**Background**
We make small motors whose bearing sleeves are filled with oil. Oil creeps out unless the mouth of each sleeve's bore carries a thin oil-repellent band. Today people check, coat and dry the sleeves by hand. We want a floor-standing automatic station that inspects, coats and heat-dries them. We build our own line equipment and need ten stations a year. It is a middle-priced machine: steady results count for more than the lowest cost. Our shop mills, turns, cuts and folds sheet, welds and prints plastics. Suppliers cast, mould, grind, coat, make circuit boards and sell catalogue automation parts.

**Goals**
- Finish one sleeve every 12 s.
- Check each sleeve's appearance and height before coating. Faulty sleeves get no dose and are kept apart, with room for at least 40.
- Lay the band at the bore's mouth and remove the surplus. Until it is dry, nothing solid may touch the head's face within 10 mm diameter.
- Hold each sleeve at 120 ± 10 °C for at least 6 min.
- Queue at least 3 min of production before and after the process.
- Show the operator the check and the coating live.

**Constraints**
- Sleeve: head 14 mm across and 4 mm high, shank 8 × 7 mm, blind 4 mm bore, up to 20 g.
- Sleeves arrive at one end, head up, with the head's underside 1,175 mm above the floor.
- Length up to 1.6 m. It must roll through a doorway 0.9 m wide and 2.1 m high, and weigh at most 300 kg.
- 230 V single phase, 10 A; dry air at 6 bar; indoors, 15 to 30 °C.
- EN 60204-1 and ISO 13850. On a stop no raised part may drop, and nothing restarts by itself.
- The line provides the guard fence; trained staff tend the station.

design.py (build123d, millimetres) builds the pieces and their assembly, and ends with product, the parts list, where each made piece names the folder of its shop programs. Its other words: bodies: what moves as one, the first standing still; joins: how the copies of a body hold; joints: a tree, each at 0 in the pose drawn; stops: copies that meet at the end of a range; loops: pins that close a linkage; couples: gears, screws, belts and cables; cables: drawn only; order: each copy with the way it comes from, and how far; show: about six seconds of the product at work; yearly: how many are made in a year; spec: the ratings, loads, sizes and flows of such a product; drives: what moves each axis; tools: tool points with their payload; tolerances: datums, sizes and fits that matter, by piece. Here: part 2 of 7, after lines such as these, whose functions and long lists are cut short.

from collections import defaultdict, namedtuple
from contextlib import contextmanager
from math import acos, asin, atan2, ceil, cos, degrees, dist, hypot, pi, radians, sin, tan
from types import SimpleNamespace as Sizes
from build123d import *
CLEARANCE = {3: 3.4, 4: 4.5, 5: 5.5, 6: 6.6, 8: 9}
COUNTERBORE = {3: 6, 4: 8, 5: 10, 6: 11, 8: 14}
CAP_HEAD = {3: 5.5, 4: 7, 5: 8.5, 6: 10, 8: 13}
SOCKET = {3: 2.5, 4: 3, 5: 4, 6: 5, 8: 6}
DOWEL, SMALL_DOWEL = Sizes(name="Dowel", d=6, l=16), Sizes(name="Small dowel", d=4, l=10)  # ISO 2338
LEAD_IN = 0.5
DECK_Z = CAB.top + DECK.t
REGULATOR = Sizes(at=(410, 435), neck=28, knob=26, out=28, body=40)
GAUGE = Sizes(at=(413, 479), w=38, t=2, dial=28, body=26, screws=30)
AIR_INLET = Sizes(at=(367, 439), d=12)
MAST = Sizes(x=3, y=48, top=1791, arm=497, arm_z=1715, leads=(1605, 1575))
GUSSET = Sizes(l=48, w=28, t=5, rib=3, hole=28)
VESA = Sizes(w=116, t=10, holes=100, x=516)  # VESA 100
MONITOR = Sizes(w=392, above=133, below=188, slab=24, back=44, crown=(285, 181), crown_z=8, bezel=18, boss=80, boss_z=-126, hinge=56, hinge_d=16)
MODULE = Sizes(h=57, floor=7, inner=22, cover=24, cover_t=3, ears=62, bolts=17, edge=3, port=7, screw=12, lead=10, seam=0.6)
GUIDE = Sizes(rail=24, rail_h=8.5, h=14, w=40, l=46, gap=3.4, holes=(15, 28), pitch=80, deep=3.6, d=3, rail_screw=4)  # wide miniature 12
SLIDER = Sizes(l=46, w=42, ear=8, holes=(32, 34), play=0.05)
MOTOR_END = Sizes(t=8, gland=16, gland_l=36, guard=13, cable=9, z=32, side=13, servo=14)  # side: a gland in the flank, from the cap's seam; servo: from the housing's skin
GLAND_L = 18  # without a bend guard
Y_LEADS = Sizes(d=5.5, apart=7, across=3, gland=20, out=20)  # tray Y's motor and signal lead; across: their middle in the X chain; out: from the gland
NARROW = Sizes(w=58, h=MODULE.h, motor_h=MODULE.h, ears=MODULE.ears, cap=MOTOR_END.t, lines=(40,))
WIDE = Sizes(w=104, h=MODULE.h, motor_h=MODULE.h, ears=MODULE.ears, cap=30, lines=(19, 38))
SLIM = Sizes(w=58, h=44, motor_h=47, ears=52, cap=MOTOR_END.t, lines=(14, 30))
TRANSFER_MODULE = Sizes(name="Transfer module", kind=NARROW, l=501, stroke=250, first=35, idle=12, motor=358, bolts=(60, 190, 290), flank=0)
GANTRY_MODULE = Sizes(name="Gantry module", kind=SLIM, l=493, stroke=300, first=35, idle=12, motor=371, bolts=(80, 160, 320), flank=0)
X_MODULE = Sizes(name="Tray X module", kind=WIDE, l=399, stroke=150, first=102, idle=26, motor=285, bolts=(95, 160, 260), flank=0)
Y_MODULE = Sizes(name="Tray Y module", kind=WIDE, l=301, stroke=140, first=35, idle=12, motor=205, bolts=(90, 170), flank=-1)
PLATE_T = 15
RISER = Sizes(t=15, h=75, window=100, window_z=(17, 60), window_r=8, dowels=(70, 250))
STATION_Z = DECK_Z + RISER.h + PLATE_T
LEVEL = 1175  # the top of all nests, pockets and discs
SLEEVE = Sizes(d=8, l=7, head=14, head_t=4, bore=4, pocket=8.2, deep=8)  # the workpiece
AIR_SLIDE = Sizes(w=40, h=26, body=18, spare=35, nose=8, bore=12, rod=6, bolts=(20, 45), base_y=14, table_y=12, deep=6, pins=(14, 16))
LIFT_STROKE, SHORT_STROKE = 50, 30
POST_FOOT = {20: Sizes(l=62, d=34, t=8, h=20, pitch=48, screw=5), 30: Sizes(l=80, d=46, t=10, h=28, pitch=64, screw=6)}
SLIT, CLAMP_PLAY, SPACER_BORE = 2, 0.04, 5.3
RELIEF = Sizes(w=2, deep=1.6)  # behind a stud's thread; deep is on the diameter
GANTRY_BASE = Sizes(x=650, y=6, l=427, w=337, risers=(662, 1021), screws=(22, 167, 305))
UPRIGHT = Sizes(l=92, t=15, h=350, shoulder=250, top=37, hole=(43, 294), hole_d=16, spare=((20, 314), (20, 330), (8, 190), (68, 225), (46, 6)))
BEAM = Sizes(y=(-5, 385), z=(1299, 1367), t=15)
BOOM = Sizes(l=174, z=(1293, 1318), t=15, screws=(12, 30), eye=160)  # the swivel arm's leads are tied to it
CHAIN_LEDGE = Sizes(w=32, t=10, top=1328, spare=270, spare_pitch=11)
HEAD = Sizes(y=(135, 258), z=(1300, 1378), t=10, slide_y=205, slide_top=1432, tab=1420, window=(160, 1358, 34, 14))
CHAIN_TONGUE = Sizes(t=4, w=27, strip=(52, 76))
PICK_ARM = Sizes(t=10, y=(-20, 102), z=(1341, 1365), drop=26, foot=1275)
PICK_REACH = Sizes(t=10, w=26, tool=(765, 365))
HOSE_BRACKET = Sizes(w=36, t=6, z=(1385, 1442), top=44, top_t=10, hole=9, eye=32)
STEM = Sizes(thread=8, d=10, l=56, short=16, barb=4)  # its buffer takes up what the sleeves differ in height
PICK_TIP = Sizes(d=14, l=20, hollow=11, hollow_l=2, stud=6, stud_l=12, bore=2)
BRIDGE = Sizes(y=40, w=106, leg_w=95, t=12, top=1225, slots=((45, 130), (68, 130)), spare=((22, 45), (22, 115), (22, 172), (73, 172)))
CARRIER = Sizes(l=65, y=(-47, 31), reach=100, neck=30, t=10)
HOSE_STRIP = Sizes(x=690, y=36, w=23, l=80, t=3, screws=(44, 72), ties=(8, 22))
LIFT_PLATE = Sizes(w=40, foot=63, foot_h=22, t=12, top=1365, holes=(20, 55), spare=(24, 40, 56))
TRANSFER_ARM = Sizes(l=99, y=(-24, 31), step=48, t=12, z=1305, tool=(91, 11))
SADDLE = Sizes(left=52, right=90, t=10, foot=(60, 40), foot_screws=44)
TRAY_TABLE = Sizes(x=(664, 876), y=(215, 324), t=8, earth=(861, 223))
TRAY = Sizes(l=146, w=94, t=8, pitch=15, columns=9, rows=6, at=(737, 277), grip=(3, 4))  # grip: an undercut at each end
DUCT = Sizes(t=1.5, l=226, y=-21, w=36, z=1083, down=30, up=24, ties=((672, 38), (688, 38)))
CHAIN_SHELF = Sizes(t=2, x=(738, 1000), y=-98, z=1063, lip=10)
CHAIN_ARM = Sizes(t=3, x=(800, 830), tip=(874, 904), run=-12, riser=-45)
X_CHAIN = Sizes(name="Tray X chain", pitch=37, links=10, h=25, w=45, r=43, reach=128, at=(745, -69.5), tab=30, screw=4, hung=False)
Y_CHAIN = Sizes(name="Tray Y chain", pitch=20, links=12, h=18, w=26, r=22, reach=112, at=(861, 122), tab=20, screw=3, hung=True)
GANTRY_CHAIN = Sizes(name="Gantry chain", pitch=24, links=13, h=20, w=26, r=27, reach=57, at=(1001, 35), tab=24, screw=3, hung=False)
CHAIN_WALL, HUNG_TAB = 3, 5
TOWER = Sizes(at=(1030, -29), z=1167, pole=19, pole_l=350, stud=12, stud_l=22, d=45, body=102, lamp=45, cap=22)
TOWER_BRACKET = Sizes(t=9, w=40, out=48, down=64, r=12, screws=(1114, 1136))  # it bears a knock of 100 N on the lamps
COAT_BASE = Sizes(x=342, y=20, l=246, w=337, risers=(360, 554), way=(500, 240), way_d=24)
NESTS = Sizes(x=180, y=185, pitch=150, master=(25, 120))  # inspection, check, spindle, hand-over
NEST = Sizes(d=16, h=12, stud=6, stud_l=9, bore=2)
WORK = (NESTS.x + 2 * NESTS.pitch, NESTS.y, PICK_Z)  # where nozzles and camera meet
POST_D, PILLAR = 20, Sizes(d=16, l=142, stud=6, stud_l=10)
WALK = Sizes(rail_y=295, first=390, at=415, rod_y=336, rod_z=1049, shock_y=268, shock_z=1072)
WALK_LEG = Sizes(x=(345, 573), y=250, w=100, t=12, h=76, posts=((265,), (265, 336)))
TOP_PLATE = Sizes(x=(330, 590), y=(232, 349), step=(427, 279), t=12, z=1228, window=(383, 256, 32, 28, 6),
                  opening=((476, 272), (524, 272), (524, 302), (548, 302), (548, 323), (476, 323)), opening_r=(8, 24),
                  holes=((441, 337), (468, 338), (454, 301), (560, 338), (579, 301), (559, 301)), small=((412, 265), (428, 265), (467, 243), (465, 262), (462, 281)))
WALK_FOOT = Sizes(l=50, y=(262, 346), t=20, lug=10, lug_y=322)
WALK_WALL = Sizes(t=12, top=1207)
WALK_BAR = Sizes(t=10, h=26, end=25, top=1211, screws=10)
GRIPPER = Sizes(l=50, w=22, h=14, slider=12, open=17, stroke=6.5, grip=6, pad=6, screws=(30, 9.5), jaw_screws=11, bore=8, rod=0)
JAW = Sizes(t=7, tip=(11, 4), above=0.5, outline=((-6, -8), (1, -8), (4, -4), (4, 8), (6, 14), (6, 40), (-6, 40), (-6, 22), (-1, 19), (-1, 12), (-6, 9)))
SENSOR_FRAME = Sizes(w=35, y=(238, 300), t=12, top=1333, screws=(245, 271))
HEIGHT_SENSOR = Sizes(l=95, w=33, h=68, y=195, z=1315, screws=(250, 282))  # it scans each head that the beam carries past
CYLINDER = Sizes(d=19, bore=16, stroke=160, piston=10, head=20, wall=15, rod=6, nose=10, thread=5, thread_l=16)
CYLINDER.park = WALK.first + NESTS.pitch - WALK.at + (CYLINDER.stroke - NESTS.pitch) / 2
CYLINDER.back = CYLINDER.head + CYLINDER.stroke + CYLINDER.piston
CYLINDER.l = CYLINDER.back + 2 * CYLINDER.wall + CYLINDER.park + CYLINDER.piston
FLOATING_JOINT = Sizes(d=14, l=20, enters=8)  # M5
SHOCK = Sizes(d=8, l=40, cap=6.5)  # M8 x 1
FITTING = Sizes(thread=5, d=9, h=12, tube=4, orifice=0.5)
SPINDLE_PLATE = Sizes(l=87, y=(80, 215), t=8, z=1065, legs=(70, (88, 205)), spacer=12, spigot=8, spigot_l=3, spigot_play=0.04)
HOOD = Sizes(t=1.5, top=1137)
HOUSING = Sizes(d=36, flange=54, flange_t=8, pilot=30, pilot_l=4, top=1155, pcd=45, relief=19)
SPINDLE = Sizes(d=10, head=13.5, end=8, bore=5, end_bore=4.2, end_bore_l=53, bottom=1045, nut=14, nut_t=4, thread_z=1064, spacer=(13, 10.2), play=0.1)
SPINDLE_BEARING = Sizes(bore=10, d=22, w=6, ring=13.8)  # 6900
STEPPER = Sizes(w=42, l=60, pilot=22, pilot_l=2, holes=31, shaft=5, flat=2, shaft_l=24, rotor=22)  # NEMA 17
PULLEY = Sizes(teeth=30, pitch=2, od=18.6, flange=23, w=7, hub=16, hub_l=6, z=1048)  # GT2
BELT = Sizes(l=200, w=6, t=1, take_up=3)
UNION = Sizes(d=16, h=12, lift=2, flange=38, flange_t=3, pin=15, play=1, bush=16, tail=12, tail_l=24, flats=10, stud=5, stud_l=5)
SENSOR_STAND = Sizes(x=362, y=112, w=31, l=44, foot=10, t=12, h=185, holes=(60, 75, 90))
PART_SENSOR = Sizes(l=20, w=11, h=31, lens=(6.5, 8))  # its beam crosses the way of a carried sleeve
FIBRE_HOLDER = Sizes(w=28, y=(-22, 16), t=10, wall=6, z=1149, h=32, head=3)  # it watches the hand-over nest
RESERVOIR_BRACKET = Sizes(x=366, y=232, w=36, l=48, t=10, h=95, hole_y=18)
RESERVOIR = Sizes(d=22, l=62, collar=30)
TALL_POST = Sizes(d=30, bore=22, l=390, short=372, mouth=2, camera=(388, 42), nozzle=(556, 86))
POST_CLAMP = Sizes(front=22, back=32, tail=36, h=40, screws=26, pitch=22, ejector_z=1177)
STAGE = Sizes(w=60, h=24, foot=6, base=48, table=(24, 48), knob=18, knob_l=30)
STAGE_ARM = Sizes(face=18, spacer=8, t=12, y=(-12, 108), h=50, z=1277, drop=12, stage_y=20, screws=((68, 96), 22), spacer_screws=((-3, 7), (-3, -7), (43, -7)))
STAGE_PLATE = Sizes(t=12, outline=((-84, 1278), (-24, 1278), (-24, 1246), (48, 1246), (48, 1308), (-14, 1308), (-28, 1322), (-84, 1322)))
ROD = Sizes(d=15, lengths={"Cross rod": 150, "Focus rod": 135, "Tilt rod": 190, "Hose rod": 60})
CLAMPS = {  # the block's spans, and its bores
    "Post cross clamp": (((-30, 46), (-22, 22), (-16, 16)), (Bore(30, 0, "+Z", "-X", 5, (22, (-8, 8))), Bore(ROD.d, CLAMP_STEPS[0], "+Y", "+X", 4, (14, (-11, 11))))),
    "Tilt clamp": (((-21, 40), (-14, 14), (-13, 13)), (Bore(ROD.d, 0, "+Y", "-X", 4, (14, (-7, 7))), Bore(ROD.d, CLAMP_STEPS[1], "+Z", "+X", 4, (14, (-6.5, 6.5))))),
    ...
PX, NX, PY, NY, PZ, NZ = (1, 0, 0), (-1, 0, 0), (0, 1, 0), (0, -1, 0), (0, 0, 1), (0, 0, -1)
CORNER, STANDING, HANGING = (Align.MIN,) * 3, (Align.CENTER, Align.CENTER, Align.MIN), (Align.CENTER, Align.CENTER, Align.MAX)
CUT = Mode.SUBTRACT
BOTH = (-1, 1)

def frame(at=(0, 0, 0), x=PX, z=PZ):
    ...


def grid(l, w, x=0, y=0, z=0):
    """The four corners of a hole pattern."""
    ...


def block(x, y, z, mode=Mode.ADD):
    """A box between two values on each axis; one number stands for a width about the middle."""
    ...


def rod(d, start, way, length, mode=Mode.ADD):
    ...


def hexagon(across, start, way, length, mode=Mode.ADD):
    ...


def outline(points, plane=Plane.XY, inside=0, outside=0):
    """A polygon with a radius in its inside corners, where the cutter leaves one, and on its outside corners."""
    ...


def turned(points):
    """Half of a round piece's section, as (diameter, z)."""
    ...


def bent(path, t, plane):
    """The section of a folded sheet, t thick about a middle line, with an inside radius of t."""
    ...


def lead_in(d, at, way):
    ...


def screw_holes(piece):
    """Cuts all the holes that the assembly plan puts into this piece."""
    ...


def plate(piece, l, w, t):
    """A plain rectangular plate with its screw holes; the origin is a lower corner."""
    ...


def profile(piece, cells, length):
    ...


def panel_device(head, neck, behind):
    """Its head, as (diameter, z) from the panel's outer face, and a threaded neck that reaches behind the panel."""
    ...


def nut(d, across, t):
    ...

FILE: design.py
def make_regulator():
    r = REGULATOR
    with BuildPart() as part:
        revolve(turned([(0, 0), (r.neck, 0), (r.neck, 8), (r.knob, 8), (r.knob - 3, r.out), (0, r.out)]))
        block(r.body, r.body, (-r.body - 10, 0))
    return part.part


def make_regulator_nut():
    with BuildPart() as part:
        Cylinder(REGULATOR.neck / 2 + 3, 4, align=STANDING)
        Hole(REGULATOR.neck / 2)
    return part.part


def make_gauge_case():
    with BuildPart() as part:
        Box(GAUGE.w, GAUGE.w, GAUGE.t, align=STANDING)
        rod(GAUGE.body, (0, 0, 0), NZ, 22)
        rod(GAUGE.dial, (0, 0, GAUGE.t), NZ, 1, CUT)
        screw_holes("Gauge case")
    return part.part


def make_gauge_dial():
    with BuildPart() as part:
        Cylinder(GAUGE.dial / 2, 1, align=STANDING)
        with PolarLocations(GAUGE.dial / 2 - 3, 11, start_angle=-45, angular_range=270, endpoint=True), Locations((0, 0, 1)):
            Box(3, 0.5, 0.6, mode=CUT)
    return part.part


def make_air_inlet():
    with BuildPart() as part:
        add(panel_device([(15, 0), (15, 3), (11, 3), (11, 6)], AIR_INLET.d, 22))
        Hole(3)
    return part.part


def make_air_inlet_nut():
    return nut(AIR_INLET.d, 15, 4)


# ======================================================================================== pieces: monitors
def make_mast():
    return profile("Mast", 2, MAST.top - DECK_Z)


def make_monitor_arm():
    return profile("Monitor arm", 2, MAST.arm)


def make_gusset():
    g = GUSSET
    with BuildPart() as part:
        extrude(outline([(0, 0), (g.l, 0), (g.l, g.t), (g.t, g.l), (0, g.l)], Plane.XZ), g.w / 2, both=True)
        block((g.t, g.l), g.w - 2 * g.rib, (g.t, g.l), CUT)
        screw_holes("Gusset")
    return part.part


def make_monitor_plate():
    with BuildPart() as part:
        Box(VESA.w, VESA.w, VESA.t, align=STANDING)
        fillet(part.edges().filter_by(Axis.Z), 4)
        screw_holes("Monitor plate")
    return part.part


def make_monitor():
    m = MONITOR
    middle, high, front = (m.above - m.below) / 2, m.above + m.below, m.back + m.slab
    with BuildPart() as part:
        with BuildSketch(Plane.XY.shift_origin((0, m.crown_z, 0))):
            Rectangle(*m.crown)
        with BuildSketch(Plane((0, middle, m.back))):
            Rectangle(m.w - 4, high - 4)
        loft(ruled=True)
        block(m.crown[0] - 2, (-m.below, m.crown_z - m.crown[1] / 2 - 1), (0, m.back - 8), CUT)  # the bay for the plugs
        block(m.w, (-m.below, m.above), (m.back, m.back + m.slab / 2 - 0.5))
        block(m.w - 2, (1 - m.below, m.above - 1), (m.back, front))  # the seam between back and bezel
        block(m.w, (-m.below, m.above), (m.back + m.slab / 2 + 0.5, front))
        block(m.w - 2 * m.bezel, (2 * m.bezel - m.below, m.above - m.bezel), (front - 2, front), CUT)
        boss = [(m.boss_z, m.back), (m.boss_z, m.back - 8), (m.boss_z - 24, m.back - 24), (m.boss_z - 42, m.back - 24), (m.boss_z - 54, m.back)]
        extrude(outline(boss, Plane.YZ), m.boss / 2, both=True)  # where a desk stand would go
        for side in BOTH:
            rod(13, (side * 15, m.boss_z - 12, m.back - 11), NZ, 20, CUT)
            block((side * (m.hinge / 2 - 6), side * m.hinge / 2), (-m.below, m.boss_z - 40), (m.back - 22, m.back))
        rod(m.hinge_d, (-m.hinge / 2, m.hinge_d / 2 + 1 - m.below, m.back - 13), PX, m.hinge)  # the stand's hinge
        screw_holes("Monitor")
    return part.part


# ======================================================================================== pieces: screw modules
def module_edge(kind, h, lines=()):
    """Half of a module's section as (y, z)."""
    side = kind.w / 2
    grooves = [p for z in lines for p in ((side, z - 1), (side - 1, z - 1), (side - 1, z + 1), (side, z + 1))]
    return [(side, 0), *grooves, (side, h - MODULE.edge), (side - MODULE.edge, h)]


def mirrored(half):
    return half + [(-y, z) for y, z in half[::-1]]


def gland(d, enters, cable_d, guard=None, holes=(0,)):
    """Its thread points down from z = 0; guard: diameter and end of a bend guard; holes: the y of each cable."""
    tail = [(guard[0], GLAND_L - 4), guard] if guard else [(d - 3, GLAND_L)]
    with BuildPart() as part:
        revolve(turned([(0, -enters), (d, -enters), (d, 0), (d + 1, 0), (d + 1, GLAND_L - 6), *tail, (0, tail[-1][1])]))
        hexagon(d + 3, (0, 0, 0), PZ, 3)
        with Locations(*[(0, y) for y in holes]):
            Hole(cable_d / 2)
    return part.part


def make_motor_gland():
    g = MOTOR_END
    return gland(g.gland, g.t - 1, g.cable, (g.guard, g.gland_l))


def make_side_gland():
    return gland(MOTOR_END.gland, MOTOR_END.t - 1, MOTOR_END.cable)


def make_twin_gland():
    return gland(Y_LEADS.gland, MOTOR_END.t - 1, Y_LEADS.d, holes=[side * Y_LEADS.apart / 2 for side in BOTH])


def module_case(m):
    """Base, end caps, cover strip and motor housing with its servo. Coupling, bearings and switches lie inside and are not drawn"""
    k, o, cap = m.kind, MODULE, m.l - m.kind.cap
    way = (m.first - SLIDER.l / 2, m.first + m.stroke + SLIDER.l / 2)
    with BuildPart() as part:
        for x0, x1, h, lines in ((0, m.idle, k.h, ()), (m.idle, m.motor, k.h, k.lines), (m.motor, cap, k.motor_h, k.lines * (k is WIDE)), (cap, m.l, k.motor_h, ())):
            extrude(outline(mirrored(module_edge(k, h, lines)), Plane.YZ.offset(x0)), x1 - x0, dir=PX)
        block(way, 2 * o.inner, (o.floor, k.h), CUT)
        rod(o.screw, (way[0], 0, k.h / 2), PX, way[1] - way[0])
        block(way, o.cover / 2, (o.floor, o.floor + 5))
        block((0, m.motor), o.cover, (k.h, k.h + o.cover_t))
        block((m.motor, m.l), k.w - 2 * o.edge, (k.motor_h, k.motor_h + o.cover_t))
        block((m.motor + o.edge, m.l - MOTOR_END.t), k.w - 2 * MOTOR_END.t, (o.floor, k.motor_h - o.edge), CUT)
        block((m.motor, m.l - MOTOR_END.servo), k.w - 2 * MOTOR_END.servo, (o.floor, k.motor_h - o.edge))
        for side in BOTH:
            for x in (m.idle, m.motor, cap):
                block((x - o.seam, x + o.seam), (side * (k.w / 2 - o.seam), side * k.w / 2), (0, k.h), CUT)
            for z in (o.port, k.h - o.port):  # the caps' screws
                for x, inward in ((0, PX), (m.l, NX)):
                    at = Vector(x, side * (k.w / 2 - 5), z)
                    rod(COUNTERBORE[3], at, inward, 3, CUT)
                    rod(CAP_HEAD[3] - 0.5, at + Vector(inward) * 0.5, inward, 3)
                    hexagon(SOCKET[3], at, inward, 2.5, CUT)
        screw_holes(m.name)
    return part.part


def make_transfer_module():
    return module_case(TRANSFER_MODULE)


def make_gantry_module():
    return module_case(GANTRY_MODULE)


def make_tray_x_module():
    return module_case(X_MODULE)


def make_tray_y_module():
    return module_case(Y_MODULE)


def module_slider(piece, kind):
    """It rides on the rail, and its two ears pass the cover strip."""
    s, o = SLIDER, MODULE
    with BuildPart() as part:
        block(s.l, s.w, (o.floor + 1, kind.ears))
        block(s.l, s.w - 2 * s.ear, (kind.h - 1, kind.ears), CUT)
        block(s.l, o.cover / 2 + 2 * s.play, (0, o.floor + 5 + s.play), CUT)
        rod(o.screw + 2 * s.play, (s.l / 2, 0, kind.h / 2), NX, s.l, CUT)
        screw_holes(piece)
    return part.part


def make_transfer_slider():
    return module_slider("Transfer slider", NARROW)


def make_gantry_slider():
    return module_slider("Gantry slider", SLIM)


def make_tray_x_slider():
    return module_slider("Tray X slider", WIDE)


def make_tray_y_slider():
    return module_slider("Tray Y slider", WIDE)


def tube(d, bore, length):
    with BuildPart() as part:
        Cylinder(d / 2, length, align=STANDING)
        Hole(bore / 2)
    return part.part


def guide_rail(piece, g, length):
    with BuildPart() as part:
        block(length, g.rail, (0, g.rail_h))
        for side in BOTH:
            block(length, (side * (g.rail / 2 - 1), side * g.rail / 2), (g.rail_h - 3.5, g.rail_h - 1.5), CUT)
        screw_holes(piece)
    return part.part


def guide_block(piece, g):
    with BuildPart() as part:
        block(g.l, g.w, (g.gap, g.h))
        block(g.l, g.rail + 0.1, (0, g.rail_h + 0.05), CUT)
        for side in BOTH:
            block(g.l, (side * (g.rail / 2 - 0.95), side * (g.rail / 2 + 1)), (g.rail_h - 3.45, g.rail_h - 1.55))
        screw_holes(piece)
    return part.part


def make_guide_block():
    return guide_block("Guide block", GUIDE)


def inner_ring(b, rows=1):
    return tube(b.ring, b.bore, rows * b.w)


def outer_ring(b, rows=1):  # with the room of the balls and seals
    return tube(b.d, b.ring + 0.1, rows * b.w)


def bearing_nut(d, across, t):
    """Its collar bears on the inner ring only."""
    with BuildPart() as part:
        Cylinder(across / 2 - 0.25, t, align=STANDING)
        hexagon(across, (0, 0, 1), PZ, t - 1)
        Hole(d / 2)
    return part.part


def motor_case(m, corner):
    """The flange lies on z = 0, and the shaft points up."""
    block(m.w, m.w, (-m.l, 0))
    with Locations(*grid(m.w, m.w, z=-corner[1])):
        Box(corner[0], corner[0], m.l, align=HANGING, rotation=(0, 0, 45), mode=CUT)
    rod(m.pilot, (0, 0, 0), PZ, m.pilot_l)
    rod(m.shaft + 0.1, (0, 0, m.pilot_l), NZ, 12, CUT)
    rod(m.rotor + 0.6, (0, 0, -7.95), NZ, m.l / 2 + 0.1, CUT)


def motor_rotor(m, shaft_l):
    rod(m.shaft, (0, 0, shaft_l), NZ, shaft_l + 10)
    rod(m.rotor, (0, 0, -8), NZ, m.l / 2)


# ======================================================================================== pieces: air slides, posts and chains
def air_slide_body(piece, stroke):
    """The underside is z = 0; the table goes out along x."""
    a = AIR_SLIDE
    length = stroke + a.spare
    with BuildPart() as part:
        block((0, length), a.w, (0, a.body))
        block((0, length), 8, (a.body, a.body + 2))
        block((0, length), 12, (a.body + 2, a.body + 4))
        for side in BOTH:  # grooves for the reed switches
            block((0, length), (side * (a.w / 2 - 3), side * a.w / 2), (a.body - 8, a.body - 4), CUT)
        rod(a.bore, (10, 0, a.body / 2), PX, stroke + 10, CUT)
        rod(a.rod + 0.1, (length, 0, a.body / 2), NX, a.spare, CUT)
        screw_holes(piece)
    return part.part


def air_slide_table(piece, stroke):
    a = AIR_SLIDE
    length = stroke + a.spare
    with BuildPart() as part:
        block((0, length), a.w, (a.body + 0.05, a.h))
        block((0, length), 8.1, (a.body, a.body + 2), CUT)
        block((0, length), 12.1, (a.body + 1.95, a.body + 4.05), CUT)
        block((length, length + a.nose), a.w, (2, a.h))
        rod(a.rod, (length, 0, a.body / 2), NX, length - 15)
        rod(a.bore - 0.1, (10, 0, a.body / 2), PX, 10)
        screw_holes(piece)
    return part.part


def make_lift_body():
    return air_slide_body("Lift body", LIFT_STROKE)


def make_lift_table():
    return air_slide_table("Lift table", LIFT_STROKE)


def make_short_slide_body():
    return air_slide_body("Short slide body", SHORT_STROKE)


def make_short_slide_table():
    """It has a round and an oblong hole for the pins of what it carries."""
    (x, y), d, table = AIR_SLIDE.pins, SMALL_DOWEL.d, air_slide_table("Short slide table", SHORT_STROKE)
    with BuildPart() as part:
        add(table)
        with BuildSketch(Plane.XY.offset(AIR_SLIDE.h)):
            with Locations((x, -y)):
                Circle(d / 2)
            with Locations((x, y)):
                SlotOverall(d + 1, d, rotation=90)
        extrude(amount=-AIR_SLIDE.deep, mode=CUT)
    return part.part


def post_foot(piece, bore):
    f = POST_FOOT[bore]
    with BuildPart() as part:
        with BuildSketch():
            Polygon(*mirrored([(6, -f.d / 2), (f.l / 2 - 3, -8), (f.l / 2, -3), (f.l / 2, 3), (f.l / 2 - 3, 8), (6, f.d / 2)]), align=None)
        extrude(amount=f.t)
        Cylinder(f.d / 2 - 0.5, f.h, align=STANDING)
        block(14, (0, f.d / 2 + 8), (f.t + 1, f.h))
        block(SLIT, (0, f.d), (f.t, f.h), CUT)
        Hole(bore / 2)
        screw_holes(piece)
    return part.part


def make_post_foot():
    return post_foot("Post foot", POST_D)


def make_tall_post_foot():
    return post_foot("Tall post foot", TALL_POST.d)


def round_post(piece, length):
    with BuildPart() as part:
        Cylinder(POST_D / 2, length, align=STANDING)
        chamfer(part.edges().filter_by(GeomType.CIRCLE), LEAD_IN)
        screw_holes(piece)
    return part.part


def pillar(piece, length):
    p = PILLAR
    with BuildPart() as part:
        revolve(turned([(0, -p.stud_l), (p.stud - 1.4, -p.stud_l), (p.stud, 0.7 - p.stud_l), (p.stud, -RELIEF.w), (p.stud - RELIEF.deep, -RELIEF.w), (p.stud - RELIEF.deep, 0), (p.d, 0), (p.d, length), (0, length)]))
        screw_holes(piece)
    return part.part


def make_pillar():
    return pillar("Pillar", PILLAR.l)


def chain_cheeks(c, pin, root, inner):
    """A pair of side plates from x = root to a round end at x = pin. Inner ones have studs, and outer ones holes."""
    start, t = (c.w / 2 - CHAIN_WALL, CHAIN_WALL / 2) if inner else (c.w / 2 - CHAIN_WALL / 2 + 0.1, CHAIN_WALL / 2 - 0.1)
    for side in BOTH:
        centre, out = (pin, side * start, 0), (0, side, 0)
        block((root, pin), (side * start, side * (start + t)), c.h - 1)
        rod(c.h - 1, centre, out, t)
        if inner:
            rod(c.h / 4, centre, out, CHAIN_WALL - 0.5)
        else:
            rod(c.h / 4 + 0.1, centre, out, t, CUT)


def chain_link(c):
    with BuildPart() as part:
        chain_cheeks(c, 0, c.pitch - c.h / 2, inner=False)
        chain_cheeks(c, c.pitch, c.h / 2, inner=True)
        for side in BOTH:
            block((c.h / 2, c.pitch - c.h / 2), (side * (c.w / 2 - CHAIN_WALL), side * c.w / 2), c.h - 1)
            block((0.35 * c.pitch, 0.65 * c.pitch), c.w - 2 * CHAIN_WALL, (side * (c.h / 2 - 2.5), side * (c.h / 2 - 0.5)))
    return part.part


def chain_end(c, moving):
    """The anchor at the fixed end, or the shoe at the moving end; the origin is its pin."""
    with BuildPart() as part:
        chain_cheeks(c, 0, -c.tab, inner=not moving)
        up, t = (-1, HUNG_TAB) if moving and c.hung else (1, CHAIN_WALL)
        slope = [(-c.tab, up * (t - c.h / 2)), (-c.h / 4, up * c.h / 2), (-c.tab, up * c.h / 2)]
        extrude(outline(slope, Plane.XZ), c.w, both=True, mode=CUT)
        block((-c.tab, -c.h / 2), c.w, (-up * c.h / 2, up * (t - c.h / 2)))
        screw_holes(f"{c.name} {'shoe' if moving else 'anchor'}")
    return part.part


def make_tray_x_chain_link():
    return chain_link(X_CHAIN)


def make_tray_x_chain_anchor():
    return chain_end(X_CHAIN, moving=False)


def make_tray_x_chain_shoe():
    return chain_end(X_CHAIN, moving=True)


def make_tray_y_chain_link():
    return chain_link(Y_CHAIN)


def make_tray_y_chain_anchor():
    return chain_end(Y_CHAIN, moving=False)


def make_tray_y_chain_shoe():
    return chain_end(Y_CHAIN, moving=True)


def make_gantry_chain_link():
    return chain_link(GANTRY_CHAIN)


def make_gantry_chain_anchor():
    return chain_end(GANTRY_CHAIN, moving=False)


def make_gantry_chain_shoe():
    return chain_end(GANTRY_CHAIN, moving=True)


def make_air_fitting():
    f = FITTING
    with BuildPart() as part:
        revolve(turned([(2, -4), (f.thread, -4), (f.thread, 0), (f.d, 0), (f.d, f.h - 2), (f.d - 2, f.h - 2), (f.d - 2, f.h), (f.tube, f.h), (f.tube, 2), (2, 2)]))
    return part.part


def make_sleeve():  # the workpiece
    s = SLEEVE
    with BuildPart() as part:
        revolve(turned([(0, -s.l), (s.d, -s.l), (s.d, 0), (s.head, 0), (s.head, s.head_t), (s.bore, s.head_t), (s.bore, 2 - s.l), (0, 2 - s.l)]))
    return part.part


# ======================================================================================== pieces: gantry, transfer and tray table
def make_riser():
    r, rows = RISER, GANTRY_BASE.screws
    with BuildPart() as part:
        Box(r.t, GANTRY_BASE.w, r.h, align=CORNER)
        with BuildSketch(Plane.YZ):
            with Locations(*(((a + b) / 2, sum(r.window_z) / 2) for a, b in zip(rows, rows[1:]))):
                RectangleRounded(r.window, r.window_z[1] - r.window_z[0], r.window_r)
        extrude(amount=r.t, mode=CUT)
        screw_holes("Riser")
    return part.part


def make_gantry_base():
    return plate("Gantry base", GANTRY_BASE.l, GANTRY_BASE.w, PLATE_T)


def make_upright():
    u = UPRIGHT
    with BuildPart() as part:
        extrude(outline([(0, 0), (u.l, 0), (u.l, u.shoulder), (u.top, u.h), (0, u.h)], Plane.XZ), -u.t)
        with Locations(Plane.XZ):
            with Locations(u.hole):
                Hole(u.hole_d / 2)
            with Locations(*u.spare):
                Hole(CLEARANCE[4] / 2)
        screw_holes("Upright")
    return part.part


def make_gantry_beam():
    return plate("Gantry beam", BEAM.t, BEAM.y[1] - BEAM.y[0], BEAM.z[1] - BEAM.z[0])


def make_lead_boom():
    return plate("Lead boom", BOOM.t, BOOM.l, BOOM.z[1] - BOOM.z[0])


LEDGE_L = GANTRY_BASE.w - 2 * UPRIGHT.t - 2


def make_chain_ledge():
    c = CHAIN_LEDGE
    with BuildPart() as part:
        Box(c.w, LEDGE_L, c.t, align=CORNER)
        with Locations((c.w / 2 + 2, c.spare)), GridLocations(c.spare_pitch, c.spare_pitch, 2, 2):
            Hole(CLEARANCE[4] / 2)
        screw_holes("Chain ledge")
    return part.part


def make_head_plate():
    h = HEAD
    (y0, y1), (z0, z1), (left, right) = h.y, h.z, (h.slide_y + side * AIR_SLIDE.w / 2 for side in BOTH)
    edge = [(y0, z0), (y1, z0), (y1, z1), (right, z1), (right, h.tab), (left, h.tab), (left, z1), (y0, z1)]
    with BuildPart() as part:
        extrude(outline([(y - y0, z - z0) for y, z in edge], Plane.YZ, inside=6), h.t)
        with BuildSketch(Plane.YZ), Locations((h.window[0] - y0, h.window[1] - z0)):
            SlotOverall(*h.window[2:])
        extrude(amount=h.t, mode=CUT)
        screw_holes("Head plate")
    return part.part


UPRIGHT_X = GANTRY_BASE.x + GANTRY_BASE.l - UPRIGHT.l
HEAD_X = UPRIGHT_X - BEAM.t - SLIM.ears - HEAD.t


def make_chain_tongue():
    c, (x0, x1), w = GANTRY_CHAIN, CHAIN_TONGUE.strip, CHAIN_TONGUE.w
    tip, end = c.at[0] + c.w / 2 - HEAD_X, c.at[1] + c.reach - HEAD.y[0]
    with BuildPart() as part:
        extrude(outline([(0, 0), (x0, 0), (x0, end), (tip, end), (tip, end + c.tab - 3), (x1, end + c.tab - 3), (x1, w), (0, w)], inside=3, outside=2), CHAIN_TONGUE.t)
        screw_holes("Chain tongue")
    return part.part


def make_pick_arm():
    a = PICK_ARM
    (y0, y1), (z0, z1) = a.y, (z - a.foot for z in a.z)
    with BuildPart() as part:
        extrude(outline([(y0, z0), (y1 - a.drop, z0), (y1 - a.drop, 0), (y1, 0), (y1, z1), (y0, z1)], Plane.YZ, inside=4), -a.t)
        screw_holes("Pick arm")
    return part.part


REACH_ROOT = Vector(HEAD_X - AIR_SLIDE.h - PICK_ARM.t / 2, HEAD.slide_y + PICK_ARM.y[1] - PICK_ARM.drop / 2)


def make_pick_reach():
    """Its x runs from the arm's foot to the tool."""
    r, length = PICK_REACH, round((Vector(PICK_REACH.tool) - REACH_ROOT).length, 1)
    with BuildPart() as part:
        with BuildSketch(), Locations((length / 2, 0)):
            RectangleRounded(length + r.w, r.w, 6)
        extrude(amount=r.t)
        screw_holes("Pick reach")
    return part.part


def make_hose_bracket():
    b = HOSE_BRACKET
    high = b.z[1] - b.z[0]
    with BuildPart() as part:
        edge = [(0, 0), (0, high), (-b.top, high), (-b.top, high - b.top_t), (-b.t, high - b.top_t), (-b.t, 0)]
        extrude(outline(edge, Plane.XZ, inside=9), b.w / 2, both=True)
        screw_holes("Hose bracket")
    return part.part


def buffer_stem(piece, length, up):
    s = STEM
    with BuildPart() as part:
        revolve(turned([(0, -length), (s.d, -length), (s.d, 0), (s.thread, 0), (s.thread, up), (s.barb, up), (s.barb, up + 10), (0, up + 10)]))
        hexagon(s.d + 3, (0, 0, 0), NZ, 6)
        Hole(1)
        screw_holes(piece)
    return part.part


def make_buffer_stem():
    return buffer_stem("Buffer stem", STEM.l, TRANSFER_ARM.t)


def make_short_stem():
    return buffer_stem("Short stem", STEM.short, PICK_REACH.t)


def make_pick_tip():
    t = PICK_TIP
    inside = [(t.bore, t.hollow_l - t.l), (t.hollow, t.hollow_l - t.l), (t.hollow, -t.l)]
    stud = [(t.stud - RELIEF.deep, 0), (t.stud - RELIEF.deep, RELIEF.w), (t.stud, RELIEF.w), (t.stud, t.stud_l - 0.6), (t.stud - 1.2, t.stud_l), (t.bore, t.stud_l)]
    with BuildPart() as part:
        revolve(turned([*inside, (t.d, -t.l), (t.d, 0), *stud]))
    return part.part


def make_bridge_leg():
    b = BRIDGE
    with BuildPart() as part:
        Box(b.t, b.leg_w, b.top - b.t - STATION_Z, align=CORNER)
        with BuildSketch(Plane.YZ):
            with Locations(*b.slots):
                SlotOverall(20, 8, rotation=90)
            with Locations(*b.spare):
                Circle(CLEARANCE[4] / 2)
        extrude(amount=b.t, mode=CUT)
        screw_holes("Bridge leg")
    return part.part


def make_bridge_plate():
    return plate("Bridge plate", GANTRY_BASE.l, BRIDGE.w, BRIDGE.t)


def make_transfer_carrier():
    c = CARRIER
    with BuildPart() as part:
        edge = [(-c.l / 2, c.y[0]), (c.l / 2, c.y[0]), (c.l / 2, c.y[1]), (-c.reach, c.y[1]), (-c.reach, c.y[1] - c.neck + 3), (-c.l / 2, c.y[1] - c.neck + 3)]
        extrude(outline(edge, inside=6), c.t)
        screw_holes("Transfer carrier")
    return part.part


CARRIER_TOP = BRIDGE.top + MODULE.ears + CARRIER.t


def make_lift_plate():
    p, high = LIFT_PLATE, LIFT_PLATE.top - CARRIER_TOP
    with BuildPart() as part:
        extrude(outline([(0, 0), (p.foot, 0), (p.foot, p.foot_h), (p.w, p.foot_h), (p.w, high), (0, high)], Plane.XZ, inside=8), p.t)
        with Locations(Plane.XZ), Locations(*((p.w / 2, z) for z in p.spare)):
            Hole(CLEARANCE[6] / 2)
        screw_holes("Lift plate")
    return part.part


def make_transfer_arm():
    a = TRANSFER_ARM
    with BuildPart() as part:
        extrude(outline([(0, 0), (a.step, 0), (a.step, a.y[0]), (a.l, a.y[0]), (a.l, a.y[1]), (0, a.y[1])], inside=5), a.t)
        screw_holes("Transfer arm")
    return part.part


def make_hose_strip():
    s = HOSE_STRIP
    with BuildPart() as part:
        Box(s.w, s.l, s.t, align=CORNER)
        with Locations(*((s.w / 2 + side * s.w / 4, y) for y in s.ties for side in BOTH)):
            Hole(CLEARANCE[4] / 2)
        screw_holes("Hose strip")
    return part.part


def make_saddle():
    return plate("Saddle", SADDLE.left + SADDLE.right, Y_MODULE.l, SADDLE.t)


def make_saddle_foot():
    return plate("Saddle foot", *SADDLE.foot, MODULE.ears - GUIDE.h)


def make_support_rail():
    return guide_rail("Support rail", GUIDE, X_MODULE.stroke + GUIDE.l + 4)


def make_tray_table():
    t = TRAY_TABLE
    return plate("Tray table", t.x[1] - t.x[0], t.y[1] - t.y[0], t.t)


def make_tray():
    with BuildPart() as part:
        Box(TRAY.l, TRAY.w, TRAY.t, align=STANDING)
        fillet(part.edges().filter_by(Axis.Z), 4)
        with GridLocations(TRAY.pitch, TRAY.pitch, TRAY.columns, TRAY.rows):
            Hole(SLEEVE.pocket / 2)
            with Locations((0, 0, TRAY.t)):
                Cone(SLEEVE.pocket / 2, SLEEVE.pocket / 2 + LEAD_IN, LEAD_IN, align=HANGING, mode=CUT)
        for side in BOTH:
            block((side * (TRAY.l / 2 - TRAY.grip[0]), side * TRAY.l / 2), TRAY.w, (0, TRAY.grip[1]), CUT)
        screw_holes("Tray")
    return part.part


def folded(piece, fold, plan=None):
    """A sheet that is folded about lines along x. fold: thickness, middle line as (y, z), and span in x; plan trims it as seen from above."""
    t, path, (x0, x1) = fold
    with BuildPart() as part:
        extrude(bent(path, t, Plane.YZ.offset(x0)), x1 - x0, dir=PX)
        if plan:
            extrude(outline(plan), 200, both=True, mode=Mode.INTERSECT)
        screw_holes(piece)
    return part.part

def folds():
    """Each folded sheet's thickness, middle line and span."""
    s, a, d, h = CHAIN_SHELF, CHAIN_ARM, DUCT, HOOD
    shelf_y, shelf_z = s.y - GANTRY_BASE.y + s.t / 2, s.z - s.t / 2 - STATION_Z
    rise = s.z + 2 * X_CHAIN.r - STATION_Z - MODULE.ears
    hood_y, hood_z = (SPINDLE_PLATE.l + h.t) / 2, h.top - h.t / 2 - SPINDLE_PLATE.z
    return {
        "Chain shelf": (s.t, [(-s.t / 2, -PLATE_T), (-s.t / 2, shelf_z), (shelf_y, shelf_z), (shelf_y, shelf_z + s.lip)], (0, s.x[1] - s.x[0])),
        "Chain arm": (a.t, [(50, -a.t / 2), (a.riser + a.t / 2, -a.t / 2), (a.riser + a.t / 2, rise - a.t / 2), (X_CHAIN.at[1] - X_CHAIN.w / 2, rise - a.t / 2)], (0, a.tip[1] - a.x[0])),
        "Cable duct": (d.t, [(-d.t / 2, d.up), (-d.t / 2, -d.t / 2), (d.t / 2 - d.w, -d.t / 2), (d.t / 2 - d.w, -d.down)], (0, d.l)),
        "Spindle hood": (h.t, [(-hood_y, 0), (-hood_y, hood_z), (hood_y, hood_z), (hood_y, 0)], tuple(y - NESTS.y for y in SPINDLE_PLATE.y)),
    }


def make_chain_shelf():
    return folded("Chain shelf", folds()["Chain shelf"])


def make_chain_arm():
    a = CHAIN_ARM
    foot, (t0, t1), neck = a.x[1] - a.x[0], (x - a.x[0] for x in a.tip), a.riser + 3 * a.t
    return folded("Chain arm", folds()["Chain arm"], [(0, 60), (0, neck), (t0, neck), (t0, -100), (t1, -100), (t1, a.run), (foot, a.run), (foot, 60)])


def make_cable_duct():
    d = DUCT
    y0, y1 = BRIDGE.y - d.y, BRIDGE.y + BRIDGE.leg_w - d.y
    return folded("Cable duct", folds()["Cable duct"], [(y0, 1), (y0, -3 * d.t), (0, -3 * d.t), (0, -d.w - 1), (d.l, -d.w - 1), (d.l, -3 * d.t), (y1, -3 * d.t), (y1, 1)])


def make_tower_bracket():
    b = TOWER_BRACKET
    with BuildPart() as part:
        block(b.w, (-b.t, 0), (-b.down, 0))
        fillet(part.edges().filter_by(Axis.Y).group_by(Axis.Z)[0], b.r)
        block(b.w, (-b.out, 0), (-b.t, 0))
        screw_holes("Tower bracket")
    return part.part


def make_tower_pole():
    t = TOWER
    with BuildPart() as part:
        revolve(turned([(7, -t.stud_l), (t.stud, -t.stud_l), (t.stud, 0), (t.pole, 0), (t.pole, t.pole_l), (7, t.pole_l)]))
    return part.part


def make_tower_base():
    t = TOWER
    with BuildPart() as part:
        revolve(turned([(7, 0), (t.pole + 5, 0), (t.d - 3, 6), (t.d - 3, 14), (t.d, 14), (t.d, t.body), (0, t.body), (0, 20), (7, 20)]))
    return part.part


def make_green_lamp():
    with BuildPart() as part:
        Cylinder(TOWER.d / 2, TOWER.lamp, align=STANDING)
        chamfer(part.edges().filter_by(GeomType.CIRCLE), LEAD_IN)
    return part.part


def make_yellow_lamp():
    return make_green_lamp()


def make_red_lamp():
    return make_green_lamp()


def make_tower_cap():
    with BuildPart() as part:
        Cylinder(TOWER.d / 2, TOWER.cap, align=STANDING)
        fillet(part.edges().sort_by(Axis.Z)[-1], 2)
    return part.part


# ======================================================================================== pieces: walking beam, nests and spindle
def make_coating_base():
    c = COAT_BASE
    with BuildPart() as part:
        Box(c.l, c.w, PLATE_T, align=CORNER)
        with Locations((c.way[0] - c.x, c.way[1] - c.y)):  # cables
            Hole(c.way_d / 2)
        with Locations((TALL_POST.camera[0] - c.x, TALL_POST.camera[1] - c.y)):  # the camera's leads run down its post
            Hole(TALL_POST.bore / 2 - 3)
        with Locations((WORK[0] - c.x, WORK[1] - c.y)):  # the rotary union's tail
            Hole(UNION.bush / 2)
        screw_holes("Coating base")
    return part.part


def make_nest_post():
    return round_post("Nest post", LEVEL - NEST.h - DECK_Z)


def make_nest():
    n = NEST
    with BuildPart() as part:
        stud = [(n.bore, -n.stud_l), (n.stud - 1.4, -n.stud_l), (n.stud, 0.7 - n.stud_l), (n.stud, -RELIEF.w), (n.stud - RELIEF.deep, -RELIEF.w), (n.stud - RELIEF.deep, 0)]
        cup = [(n.d, 0), (n.d, n.h), (SLEEVE.pocket + 1, n.h), (SLEEVE.pocket, n.h - LEAD_IN), (SLEEVE.pocket, n.h - SLEEVE.deep), (n.bore, n.h - SLEEVE.deep)]
        revolve(turned(stud + cup))
    return part.part


def make_beam_rail():
    return guide_rail("Beam rail", GUIDE, NESTS.pitch + GUIDE.l + 14)


def make_beam_leg():
    return plate("Beam leg", WALK_LEG.t, WALK_LEG.w, WALK_LEG.h)


def make_top_post():
    return pillar("Top post", TOP_PLATE.z - STATION_Z - WALK_LEG.h)


def make_top_plate():
    p = TOP_PLATE
    (x0, x1), (y0, y1), (xs, ys), (small, large) = p.x, p.y, p.step, p.opening_r
    with BuildPart() as part:
        extrude(outline([(x - x0, y - y0) for x, y in ((x0, y0), (x1, y0), (x1, y1), (xs, y1), (xs, ys), (x0, ys))], inside=8), p.t)
        with BuildSketch() as openings:
            Polygon(*((x - x0, y - y0) for x, y in p.opening), align=None)
            *corners, bow = (openings.vertices().sort_by_distance((x - x0, y - y0, 0))[0] for x, y in p.opening)
            fillet(corners, small)
            fillet(openings.vertices().sort_by_distance(bow)[0], large)
            with Locations((p.window[0] - x0, p.window[1] - y0)):
                RectangleRounded(*p.window[2:])
            for d, points in ((CLEARANCE[8], p.holes), (CLEARANCE[5], p.small)):
                with Locations(*((x - x0, y - y0) for x, y in points)):
                    Circle(d / 2)
        extrude(amount=p.t, mode=CUT)
        screw_holes("Top plate")
    return part.part


def make_beam_carriage():
    f = WALK_FOOT
    front, back, neck = (y - WALK.rail_y for y in (*f.y, f.lug_y))
    with BuildPart() as part:
        extrude(outline([(-f.l / 2, front), (f.l / 2, front), (f.l / 2, neck), (f.lug - f.l / 2, neck), (f.lug - f.l / 2, back), (-f.l / 2, back)], inside=4), f.t)
        screw_holes("Beam carriage")
    return part.part


def make_beam_wall():
    return plate("Beam wall", WALK_FOOT.l, WALK_WALL.t, WALK_WALL.top - STATION_Z - GUIDE.h - WALK_FOOT.t)


def make_walking_beam():
    return plate("Walking beam", 2 * (NESTS.pitch + WALK_BAR.end), WALK_BAR.t, WALK_BAR.h)


BAR_Y = WALK_FOOT.y[0] - AIR_SLIDE.h - WALK_BAR.t


def make_gripper_body():
    """Its back lies on the beam at y = 0, and its top is z = 0. The pistons are not drawn"""
    g = GRIPPER
    with BuildPart() as part:
        block(g.l, (-g.w, 0), (-g.h, 0))
        for side in BOTH:
            way = (side * (g.open - g.stroke - g.slider / 2), side * (g.open + g.slider / 2))
            block(way, (-g.w / 2 - 4, 4 - g.w / 2), (-2, 0), CUT)
            block(way, (-g.w / 2 - 6, 6 - g.w / 2), (-5, -2), CUT)
        block(g.l, (-g.w, 1 - g.w), (-5, -3), CUT)  # the reed switch's groove
        screw_holes("Gripper body")
    return part.part


def make_gripper_slider():
    g = GRIPPER
    with BuildPart() as part:
        block(g.slider, g.w - 2, (0.05, g.pad))
        block(g.slider, 7.9, (-3, 1))
        block(g.slider, 11.9, (-4.95, -2.05))
        screw_holes("Gripper slider")
    return part.part


def jaw(piece, side):
    j = JAW
    with BuildPart() as part:
        extrude(outline([(side * x, y) for x, y in j.outline], inside=2.5), j.t)
        block(2 * GRIPPER.slider, (-GRIPPER.slider, j.tip[0]), (j.tip[1], j.t), CUT)
        with Locations((side * (GRIPPER.grip - GRIPPER.open), 0)):
            Hole(SLEEVE.head / 2)
        screw_holes(piece)
    return part.part


def make_left_jaw():
    return jaw("Left jaw", -1)


def make_right_jaw():
    return jaw("Right jaw", 1)


def make_sensor_frame():
    f, high = SENSOR_FRAME, SENSOR_FRAME.top - TOP_PLATE.z
    l = f.y[1] - f.y[0]
    with BuildPart() as part:
        edge = [(0, 0), (l, 0), (l, high), (0, high), (0, high - f.t), (l - f.t, high - f.t), (l - f.t, f.t), (0, f.t)]
        extrude(outline(edge, Plane.YZ, inside=8), f.w)
        screw_holes("Sensor frame")
    return part.part


def make_height_sensor():
    """Its side lies on the frame at x = 0."""
    s = HEIGHT_SENSOR
    with BuildPart() as part:
        block((-s.w, 0), (0, s.l), (0, s.h))
        block((6 - s.w, -6), (6, s.l / 2), (0, 1), CUT)
        screw_holes("Height sensor")
    return part.part


def make_cylinder_barrel():
    c, end = CYLINDER, WALK_LEG.t + 6
    bores = [(c.rod + 0.1, end, -c.head), (c.bore, -c.head, -c.back), (c.rod + 0.1, -c.back, -c.back - c.wall), (c.bore, -c.back - c.wall, c.wall - c.l)]
    with BuildPart() as part:
        revolve(turned([(0, -c.l), (c.d, -c.l), (c.d, 0), (c.nose, 0), (c.nose, end), *((d, z) for d, *ends in bores for z in ends), (0, c.wall - c.l)]))
    return part.part


LUG_X = WALK.at - WALK_FOOT.l / 2 + WALK_FOOT.lug
BARREL_X = WALK_LEG.x[1] + WALK_LEG.t
ROD_X = LUG_X + FLOATING_JOINT.l - FLOATING_JOINT.enters + CYLINDER.thread_l  # the rod's shoulder


def make_cylinder_rod():
    c = CYLINDER
    piston = ROD_X - (BARREL_X + c.back - c.park - c.piston)
    with BuildPart() as part:
        revolve(turned([(0, piston - c.piston), (c.bore - 0.1, piston - c.piston), (c.bore - 0.1, piston), (c.rod, piston), (c.rod, 0), (c.thread, 0), (c.thread, c.thread_l), (0, c.thread_l)]))
    return part.part


def make_park_piston():
    c = CYLINDER
    with BuildPart() as part:
        rod(c.bore - 0.1, (0, 0, -c.back - c.wall), NZ, c.piston)
        rod(c.rod, (0, 0, -c.back - c.wall), PZ, c.wall + c.park)
    return part.part


def make_floating_joint():  # its ball takes up 0.5 mm and 5 degrees, and is drawn solid
    j = FLOATING_JOINT
    with BuildPart() as part:
        rod(j.d, (0, 0, 0), NZ, j.l / 2)
        hexagon(j.d - 4, (0, 0, 0), NZ, j.l)
        rod(CYLINDER.thread, (0, 0, 0), PZ, CYLINDER.thread_l)
        screw_holes("Floating joint")
    return part.part


def make_shock_absorber():
    with BuildPart() as part:
        revolve(turned([(0, -SHOCK.l), (SHOCK.d, -SHOCK.l), (SHOCK.d, -3), (SHOCK.cap, -3), (SHOCK.cap, 0), (0, 0)]))
    return part.part


def make_spindle_plate():
    p = SPINDLE_PLATE
    with BuildPart() as part:
        block(p.l, tuple(y - NESTS.y for y in p.y), (0, p.t))
        Hole(HOUSING.pilot / 2)
        lead_in(HOUSING.pilot, (0, 0, p.t), PZ)
        with BuildSketch(Plane.XY.shift_origin((0, -BELT_SPAN, 0))):  # the motor slides to tension the belt
            SlotCenterToCenter(BELT.take_up, STEPPER.pilot + 0.2, rotation=90)
            with GridLocations(STEPPER.holes, STEPPER.holes, 2, 2):
                SlotCenterToCenter(BELT.take_up, CLEARANCE[3], rotation=90)
        extrude(amount=p.t, mode=CUT)
        screw_holes("Spindle plate")
    return part.part


BELT_SPAN = (BELT.l - PULLEY.teeth * PULLEY.pitch) / 2
HOUSING_Z = SPINDLE_PLATE.z + SPINDLE_PLATE.t


def make_spindle_leg():
    p = SPINDLE_PLATE
    high, d = p.z - STATION_Z, p.spigot - p.spigot_play
    low = [(SPACER_BORE, -p.spigot_l), (d - 0.6, -p.spigot_l), (d, 0.3 - p.spigot_l), (d, 0), (p.spacer, 0)]
    with BuildPart() as part:
        revolve(turned(low + [(across, high - z) for across, z in low[::-1]]))
    return part.part


def make_spindle_hood():
    with BuildPart() as part:
        add(folded("Spindle hood", folds()["Spindle hood"]))
        rod(HOUSING.d + 2, (0, 0, HOOD.top - SPINDLE_PLATE.z), NZ, HOOD.t, CUT)
    return part.part


def make_hood_front():
    return plate("Hood front", SPINDLE_PLATE.l + 2 * HOOD.t, HOOD.top - SPINDLE_PLATE.z, HOOD.t)


def make_spindle_housing():
    h, b = HOUSING, SPINDLE_BEARING
    low, top = -h.pilot_l, h.top - HOUSING_Z
    seat = low + b.w + SPINDLE.play
    outside = [(h.pilot - 1.05, low), (h.pilot - 0.05, low + LEAD_IN), (h.pilot - 0.05, 0), (h.flange, 0), (h.flange, h.flange_t), (h.d, h.flange_t), (h.d, top)]
    inside = [(b.d + 1, top), (b.d, top - LEAD_IN), (b.d, top - b.w), (h.relief, top - b.w), (h.relief, seat), (b.d, seat), (b.d, low + LEAD_IN), (b.d + 1, low)]
    with BuildPart() as part:
        revolve(turned(outside + inside))
        screw_holes("Spindle housing")
    return part.part


def make_spindle_shaft():
    s = SPINDLE
    neck, shoulder, top = s.thread_z - s.bottom, HOUSING.top - s.bottom, LEVEL - NEST.h - s.bottom
    with BuildPart() as part:
        outside = [(s.end - 1, 0), (s.end, LEAD_IN), (s.end, neck), (s.d, neck), (s.d, shoulder), (s.head, shoulder), (s.head, top)]
        revolve(turned([*outside, (s.bore, top), (s.bore, s.end_bore_l), (s.end_bore, s.end_bore_l), (s.end_bore, 0)]))
        screw_holes("Spindle shaft")
    return part.part


def make_spindle_bearing_inner():
    return inner_ring(SPINDLE_BEARING)


def make_spindle_bearing_outer():
    return outer_ring(SPINDLE_BEARING)


def make_bearing_spacer():
    return tube(*SPINDLE.spacer, HOUSING.top - HOUSING_Z + HOUSING.pilot_l - 2 * SPINDLE_BEARING.w)


def make_spindle_nut():
    return bearing_nut(SPINDLE.d, SPINDLE.nut, SPINDLE.nut_t)


def make_stepper_case():
    with BuildPart() as part:
        motor_case(STEPPER, (6, 0))
        screw_holes("Stepper case")
    return part.part


def make_stepper_rotor():
    with BuildPart() as part:
        motor_rotor(STEPPER, STEPPER.shaft_l)
        block((STEPPER.flat, STEPPER.shaft), STEPPER.shaft, (STEPPER.pilot_l + 3, STEPPER.shaft_l), CUT)
    return part.part


def pulley(piece, bore):
    p = PULLEY
    with BuildPart() as part:
        revolve(turned([(bore, 0), (p.flange, 0), (p.flange, 1), (p.od, 1), (p.od, p.w + 1), (p.flange, p.w + 1), (p.flange, p.w + 2), (p.hub, p.w + 2), (p.hub, p.w + 2 + p.hub_l), (bore, p.w + 2 + p.hub_l)]))
        screw_holes(piece)
    return part.part


def make_motor_pulley():
    return pulley("Motor pulley", STEPPER.shaft)


def make_spindle_pulley():
    return pulley("Spindle pulley", SPINDLE.end)


def make_spindle_belt():
    with BuildPart() as part:
        with BuildSketch():
            SlotCenterToCenter(BELT_SPAN, PULLEY.od + 2 * BELT.t, rotation=90)
            SlotCenterToCenter(BELT_SPAN, PULLEY.od, rotation=90, mode=CUT)
        extrude(amount=BELT.w)
    return part.part


def make_union_body():
    u = UNION
    with BuildPart() as part:
        outside = [(4, -u.tail_l), (u.tail - 1, -u.tail_l), (u.tail, LEAD_IN - u.tail_l), (u.tail, 0), (u.flange, 0), (u.flange, u.flange_t), (u.d, u.flange_t), (u.d, u.h)]
        revolve(turned([*outside, (8.1, u.h), (8.1, 7.05), (11.1, 7.05), (11.1, 3.95), (4, 3.95)]))
        block((u.pin - DOWEL.d / 2 - u.play, u.flange), DOWEL.d + u.play, (0, u.flange_t), CUT)
    return part.part


UNION_Z = STATION_Z + UNION.lift


def make_union_rotor():
    u, top = UNION, SPINDLE.bottom - UNION_Z
    with BuildPart() as part:
        revolve(turned([(0, 4), (11, 4), (11, 7), (8, 7), (8, top), (u.stud, top), (u.stud, top + u.stud_l), (0, top + u.stud_l)]))
        hexagon(u.flats, (0, 0, top), NZ, top - u.h - 0.5)
        Hole(1.5)
    return part.part


def make_sensor_stand():
    s = SENSOR_STAND
    with BuildPart() as part:
        extrude(outline([(0, 0), (s.l, 0), (s.l, s.h), (s.l - s.t, s.h), (s.l - s.t, s.foot), (0, s.foot)], Plane.YZ, inside=5), s.w)
        for z in s.holes:
            rod(CLEARANCE[4], (s.w, s.l - s.t / 2, z), NX, s.w, CUT)
        screw_holes("Sensor stand")
    return part.part


def make_part_sensor():
    with BuildPart() as part:
        Box(PART_SENSOR.l, PART_SENSOR.h, PART_SENSOR.w, align=STANDING)
        rod(4, (*PART_SENSOR.lens, PART_SENSOR.w), NZ, 1, CUT)
        screw_holes("Part sensor")
    return part.part


def make_fibre_holder():
    f = FIBRE_HOLDER
    front, back = f.y
    with BuildPart() as part:
        block(f.w, f.y, (0, f.t))
        block(f.w, (front, front + f.wall), (0, f.h))
        Hole(POST_D / 2 + 0.05)
        screw_holes("Fibre holder")
    return part.part


def make_fibre_head():
    return probe(FIBRE_HOLDER.wall)


def make_reservoir_bracket():
    b = RESERVOIR_BRACKET
    with BuildPart() as part:
        extrude(outline([(b.l - b.t, 0), (b.l, 0), (b.l, b.h), (0, b.h), (0, b.h - b.t), (b.l - b.t, b.h - b.t)], Plane.YZ, inside=8.5), b.w)
        screw_holes("Reservoir bracket")
    return part.part


def make_reservoir():
    r = RESERVOIR
    with BuildPart() as part:
        revolve(turned([(0, -r.l - 10), (5, -r.l - 10), (5, -r.l - 4), (r.d, -r.l), (r.d, 0), (r.collar, 0), (r.collar, 3), (0, 3)]))
    return part.part


# ======================================================================================== pieces: nozzles and cameras
def tube_post(length):
    with BuildPart() as part:
        Cylinder(TALL_POST.d / 2, length, align=STANDING)
        chamfer(part.edges().filter_by(GeomType.CIRCLE), LEAD_IN)
        Hole(TALL_POST.bore / 2)
        chamfer(part.edges().group_by(Axis.Z)[-1].sort_by(SortBy.RADIUS)[0], TALL_POST.mouth)
    return part.part


def make_tall_post():
    return tube_post(TALL_POST.l)


def make_nozzle_post():
    return tube_post(TALL_POST.short)


def clamp_rod(piece):
    with BuildPart() as part:
        Cylinder(ROD.d / 2, ROD.lengths[piece], align=STANDING)
        chamfer(part.edges().filter_by(GeomType.CIRCLE), LEAD_IN)
    return part.part


def make_cross_rod():
    return clamp_rod("Cross rod")


def make_focus_rod():
    return clamp_rod("Focus rod")


def make_tilt_rod():
    return clamp_rod("Tilt rod")


def make_hose_rod():
    return clamp_rod("Hose rod")


WAYS = {"+X": PX, "-X": NX, "+Y": PY, "+Z": PZ}


def slit_clamp(piece):
    """A block whose bores lie along its x, each slit to the nearer end."""
    spans, bores = CLAMPS[piece]
    with BuildPart() as part:
        block(*spans)
        for b in bores:
            with Locations(frame((b.at, 0, 0), WAYS[b.slit], WAYS[b.axis])):
                Cylinder((b.d + CLAMP_PLAY) / 2, 100, mode=CUT)
                Box(100, SLIT, 100, align=(Align.MIN, Align.CENTER, Align.CENTER), mode=CUT)
        screw_holes(piece)
    return part.part


def make_post_cross_clamp():
    return slit_clamp("Post cross clamp")


def make_tilt_clamp():
    return slit_clamp("Tilt clamp")


def make_hose_clamp():
    return slit_clamp("Hose clamp")


def make_focus_clamp():
    return slit_clamp("Focus clamp")


def make_arm_clamp():
    return slit_clamp("Arm clamp")


def make_post_clamp():
    c = POST_CLAMP
    with BuildPart() as part:
        block((-c.tail, c.front), (-c.front, c.back), (0, c.h))
        Hole((TALL_POST.d + CLAMP_PLAY) / 2)
        block((-c.tail, 0), SLIT, (0, c.h), CUT)
        screw_holes("Post clamp")
    return part.part


def make_stage_arm():
    a = STAGE_ARM
    return plate("Stage arm", a.t, a.y[1] - a.y[0], a.h)


def make_stage_spacer():
    return plate("Stage spacer", STAGE_ARM.spacer, STAGE.w, STAGE.w)


def micrometer_stage(piece):
    s = STAGE
    with BuildPart() as part:
        block(s.w, s.w, (0, s.h / 2 - 0.5))
        block(s.w, s.w - 16, (0, s.h))
        block(s.w, s.w, (s.h / 2 + 0.5, s.h))
        for side in BOTH:
            block(10, (side * (s.base / 2 - 5), side * s.w / 2), (s.foot, s.h), CUT)
        rod(10, (s.w / 2, 0, s.h / 2), PX, s.knob_l)
        rod(s.knob, (s.w / 2 + s.knob_l, 0, s.h / 2), NX, s.knob_l / 3)
        screw_holes(piece)
    return part.part


def make_nozzle_stage():
    return micrometer_stage("Nozzle stage")


def make_focus_stage():
    return micrometer_stage("Focus stage")


def make_stage_adapter():
    with BuildPart() as part:
        Box(STAGE.w, STAGE.w, STAGE_PLATE.t, align=STANDING)
        screw_holes("Stage adapter")
    return part.part


def make_stage_plate():
    with BuildPart() as part:
        extrude(outline([(y - STAGE_ARM.stage_y, z - STAGE_ARM.z) for y, z in STAGE_PLATE.outline], Plane.YZ, inside=6), STAGE_PLATE.t)
        screw_holes("Stage plate")
    return part.part
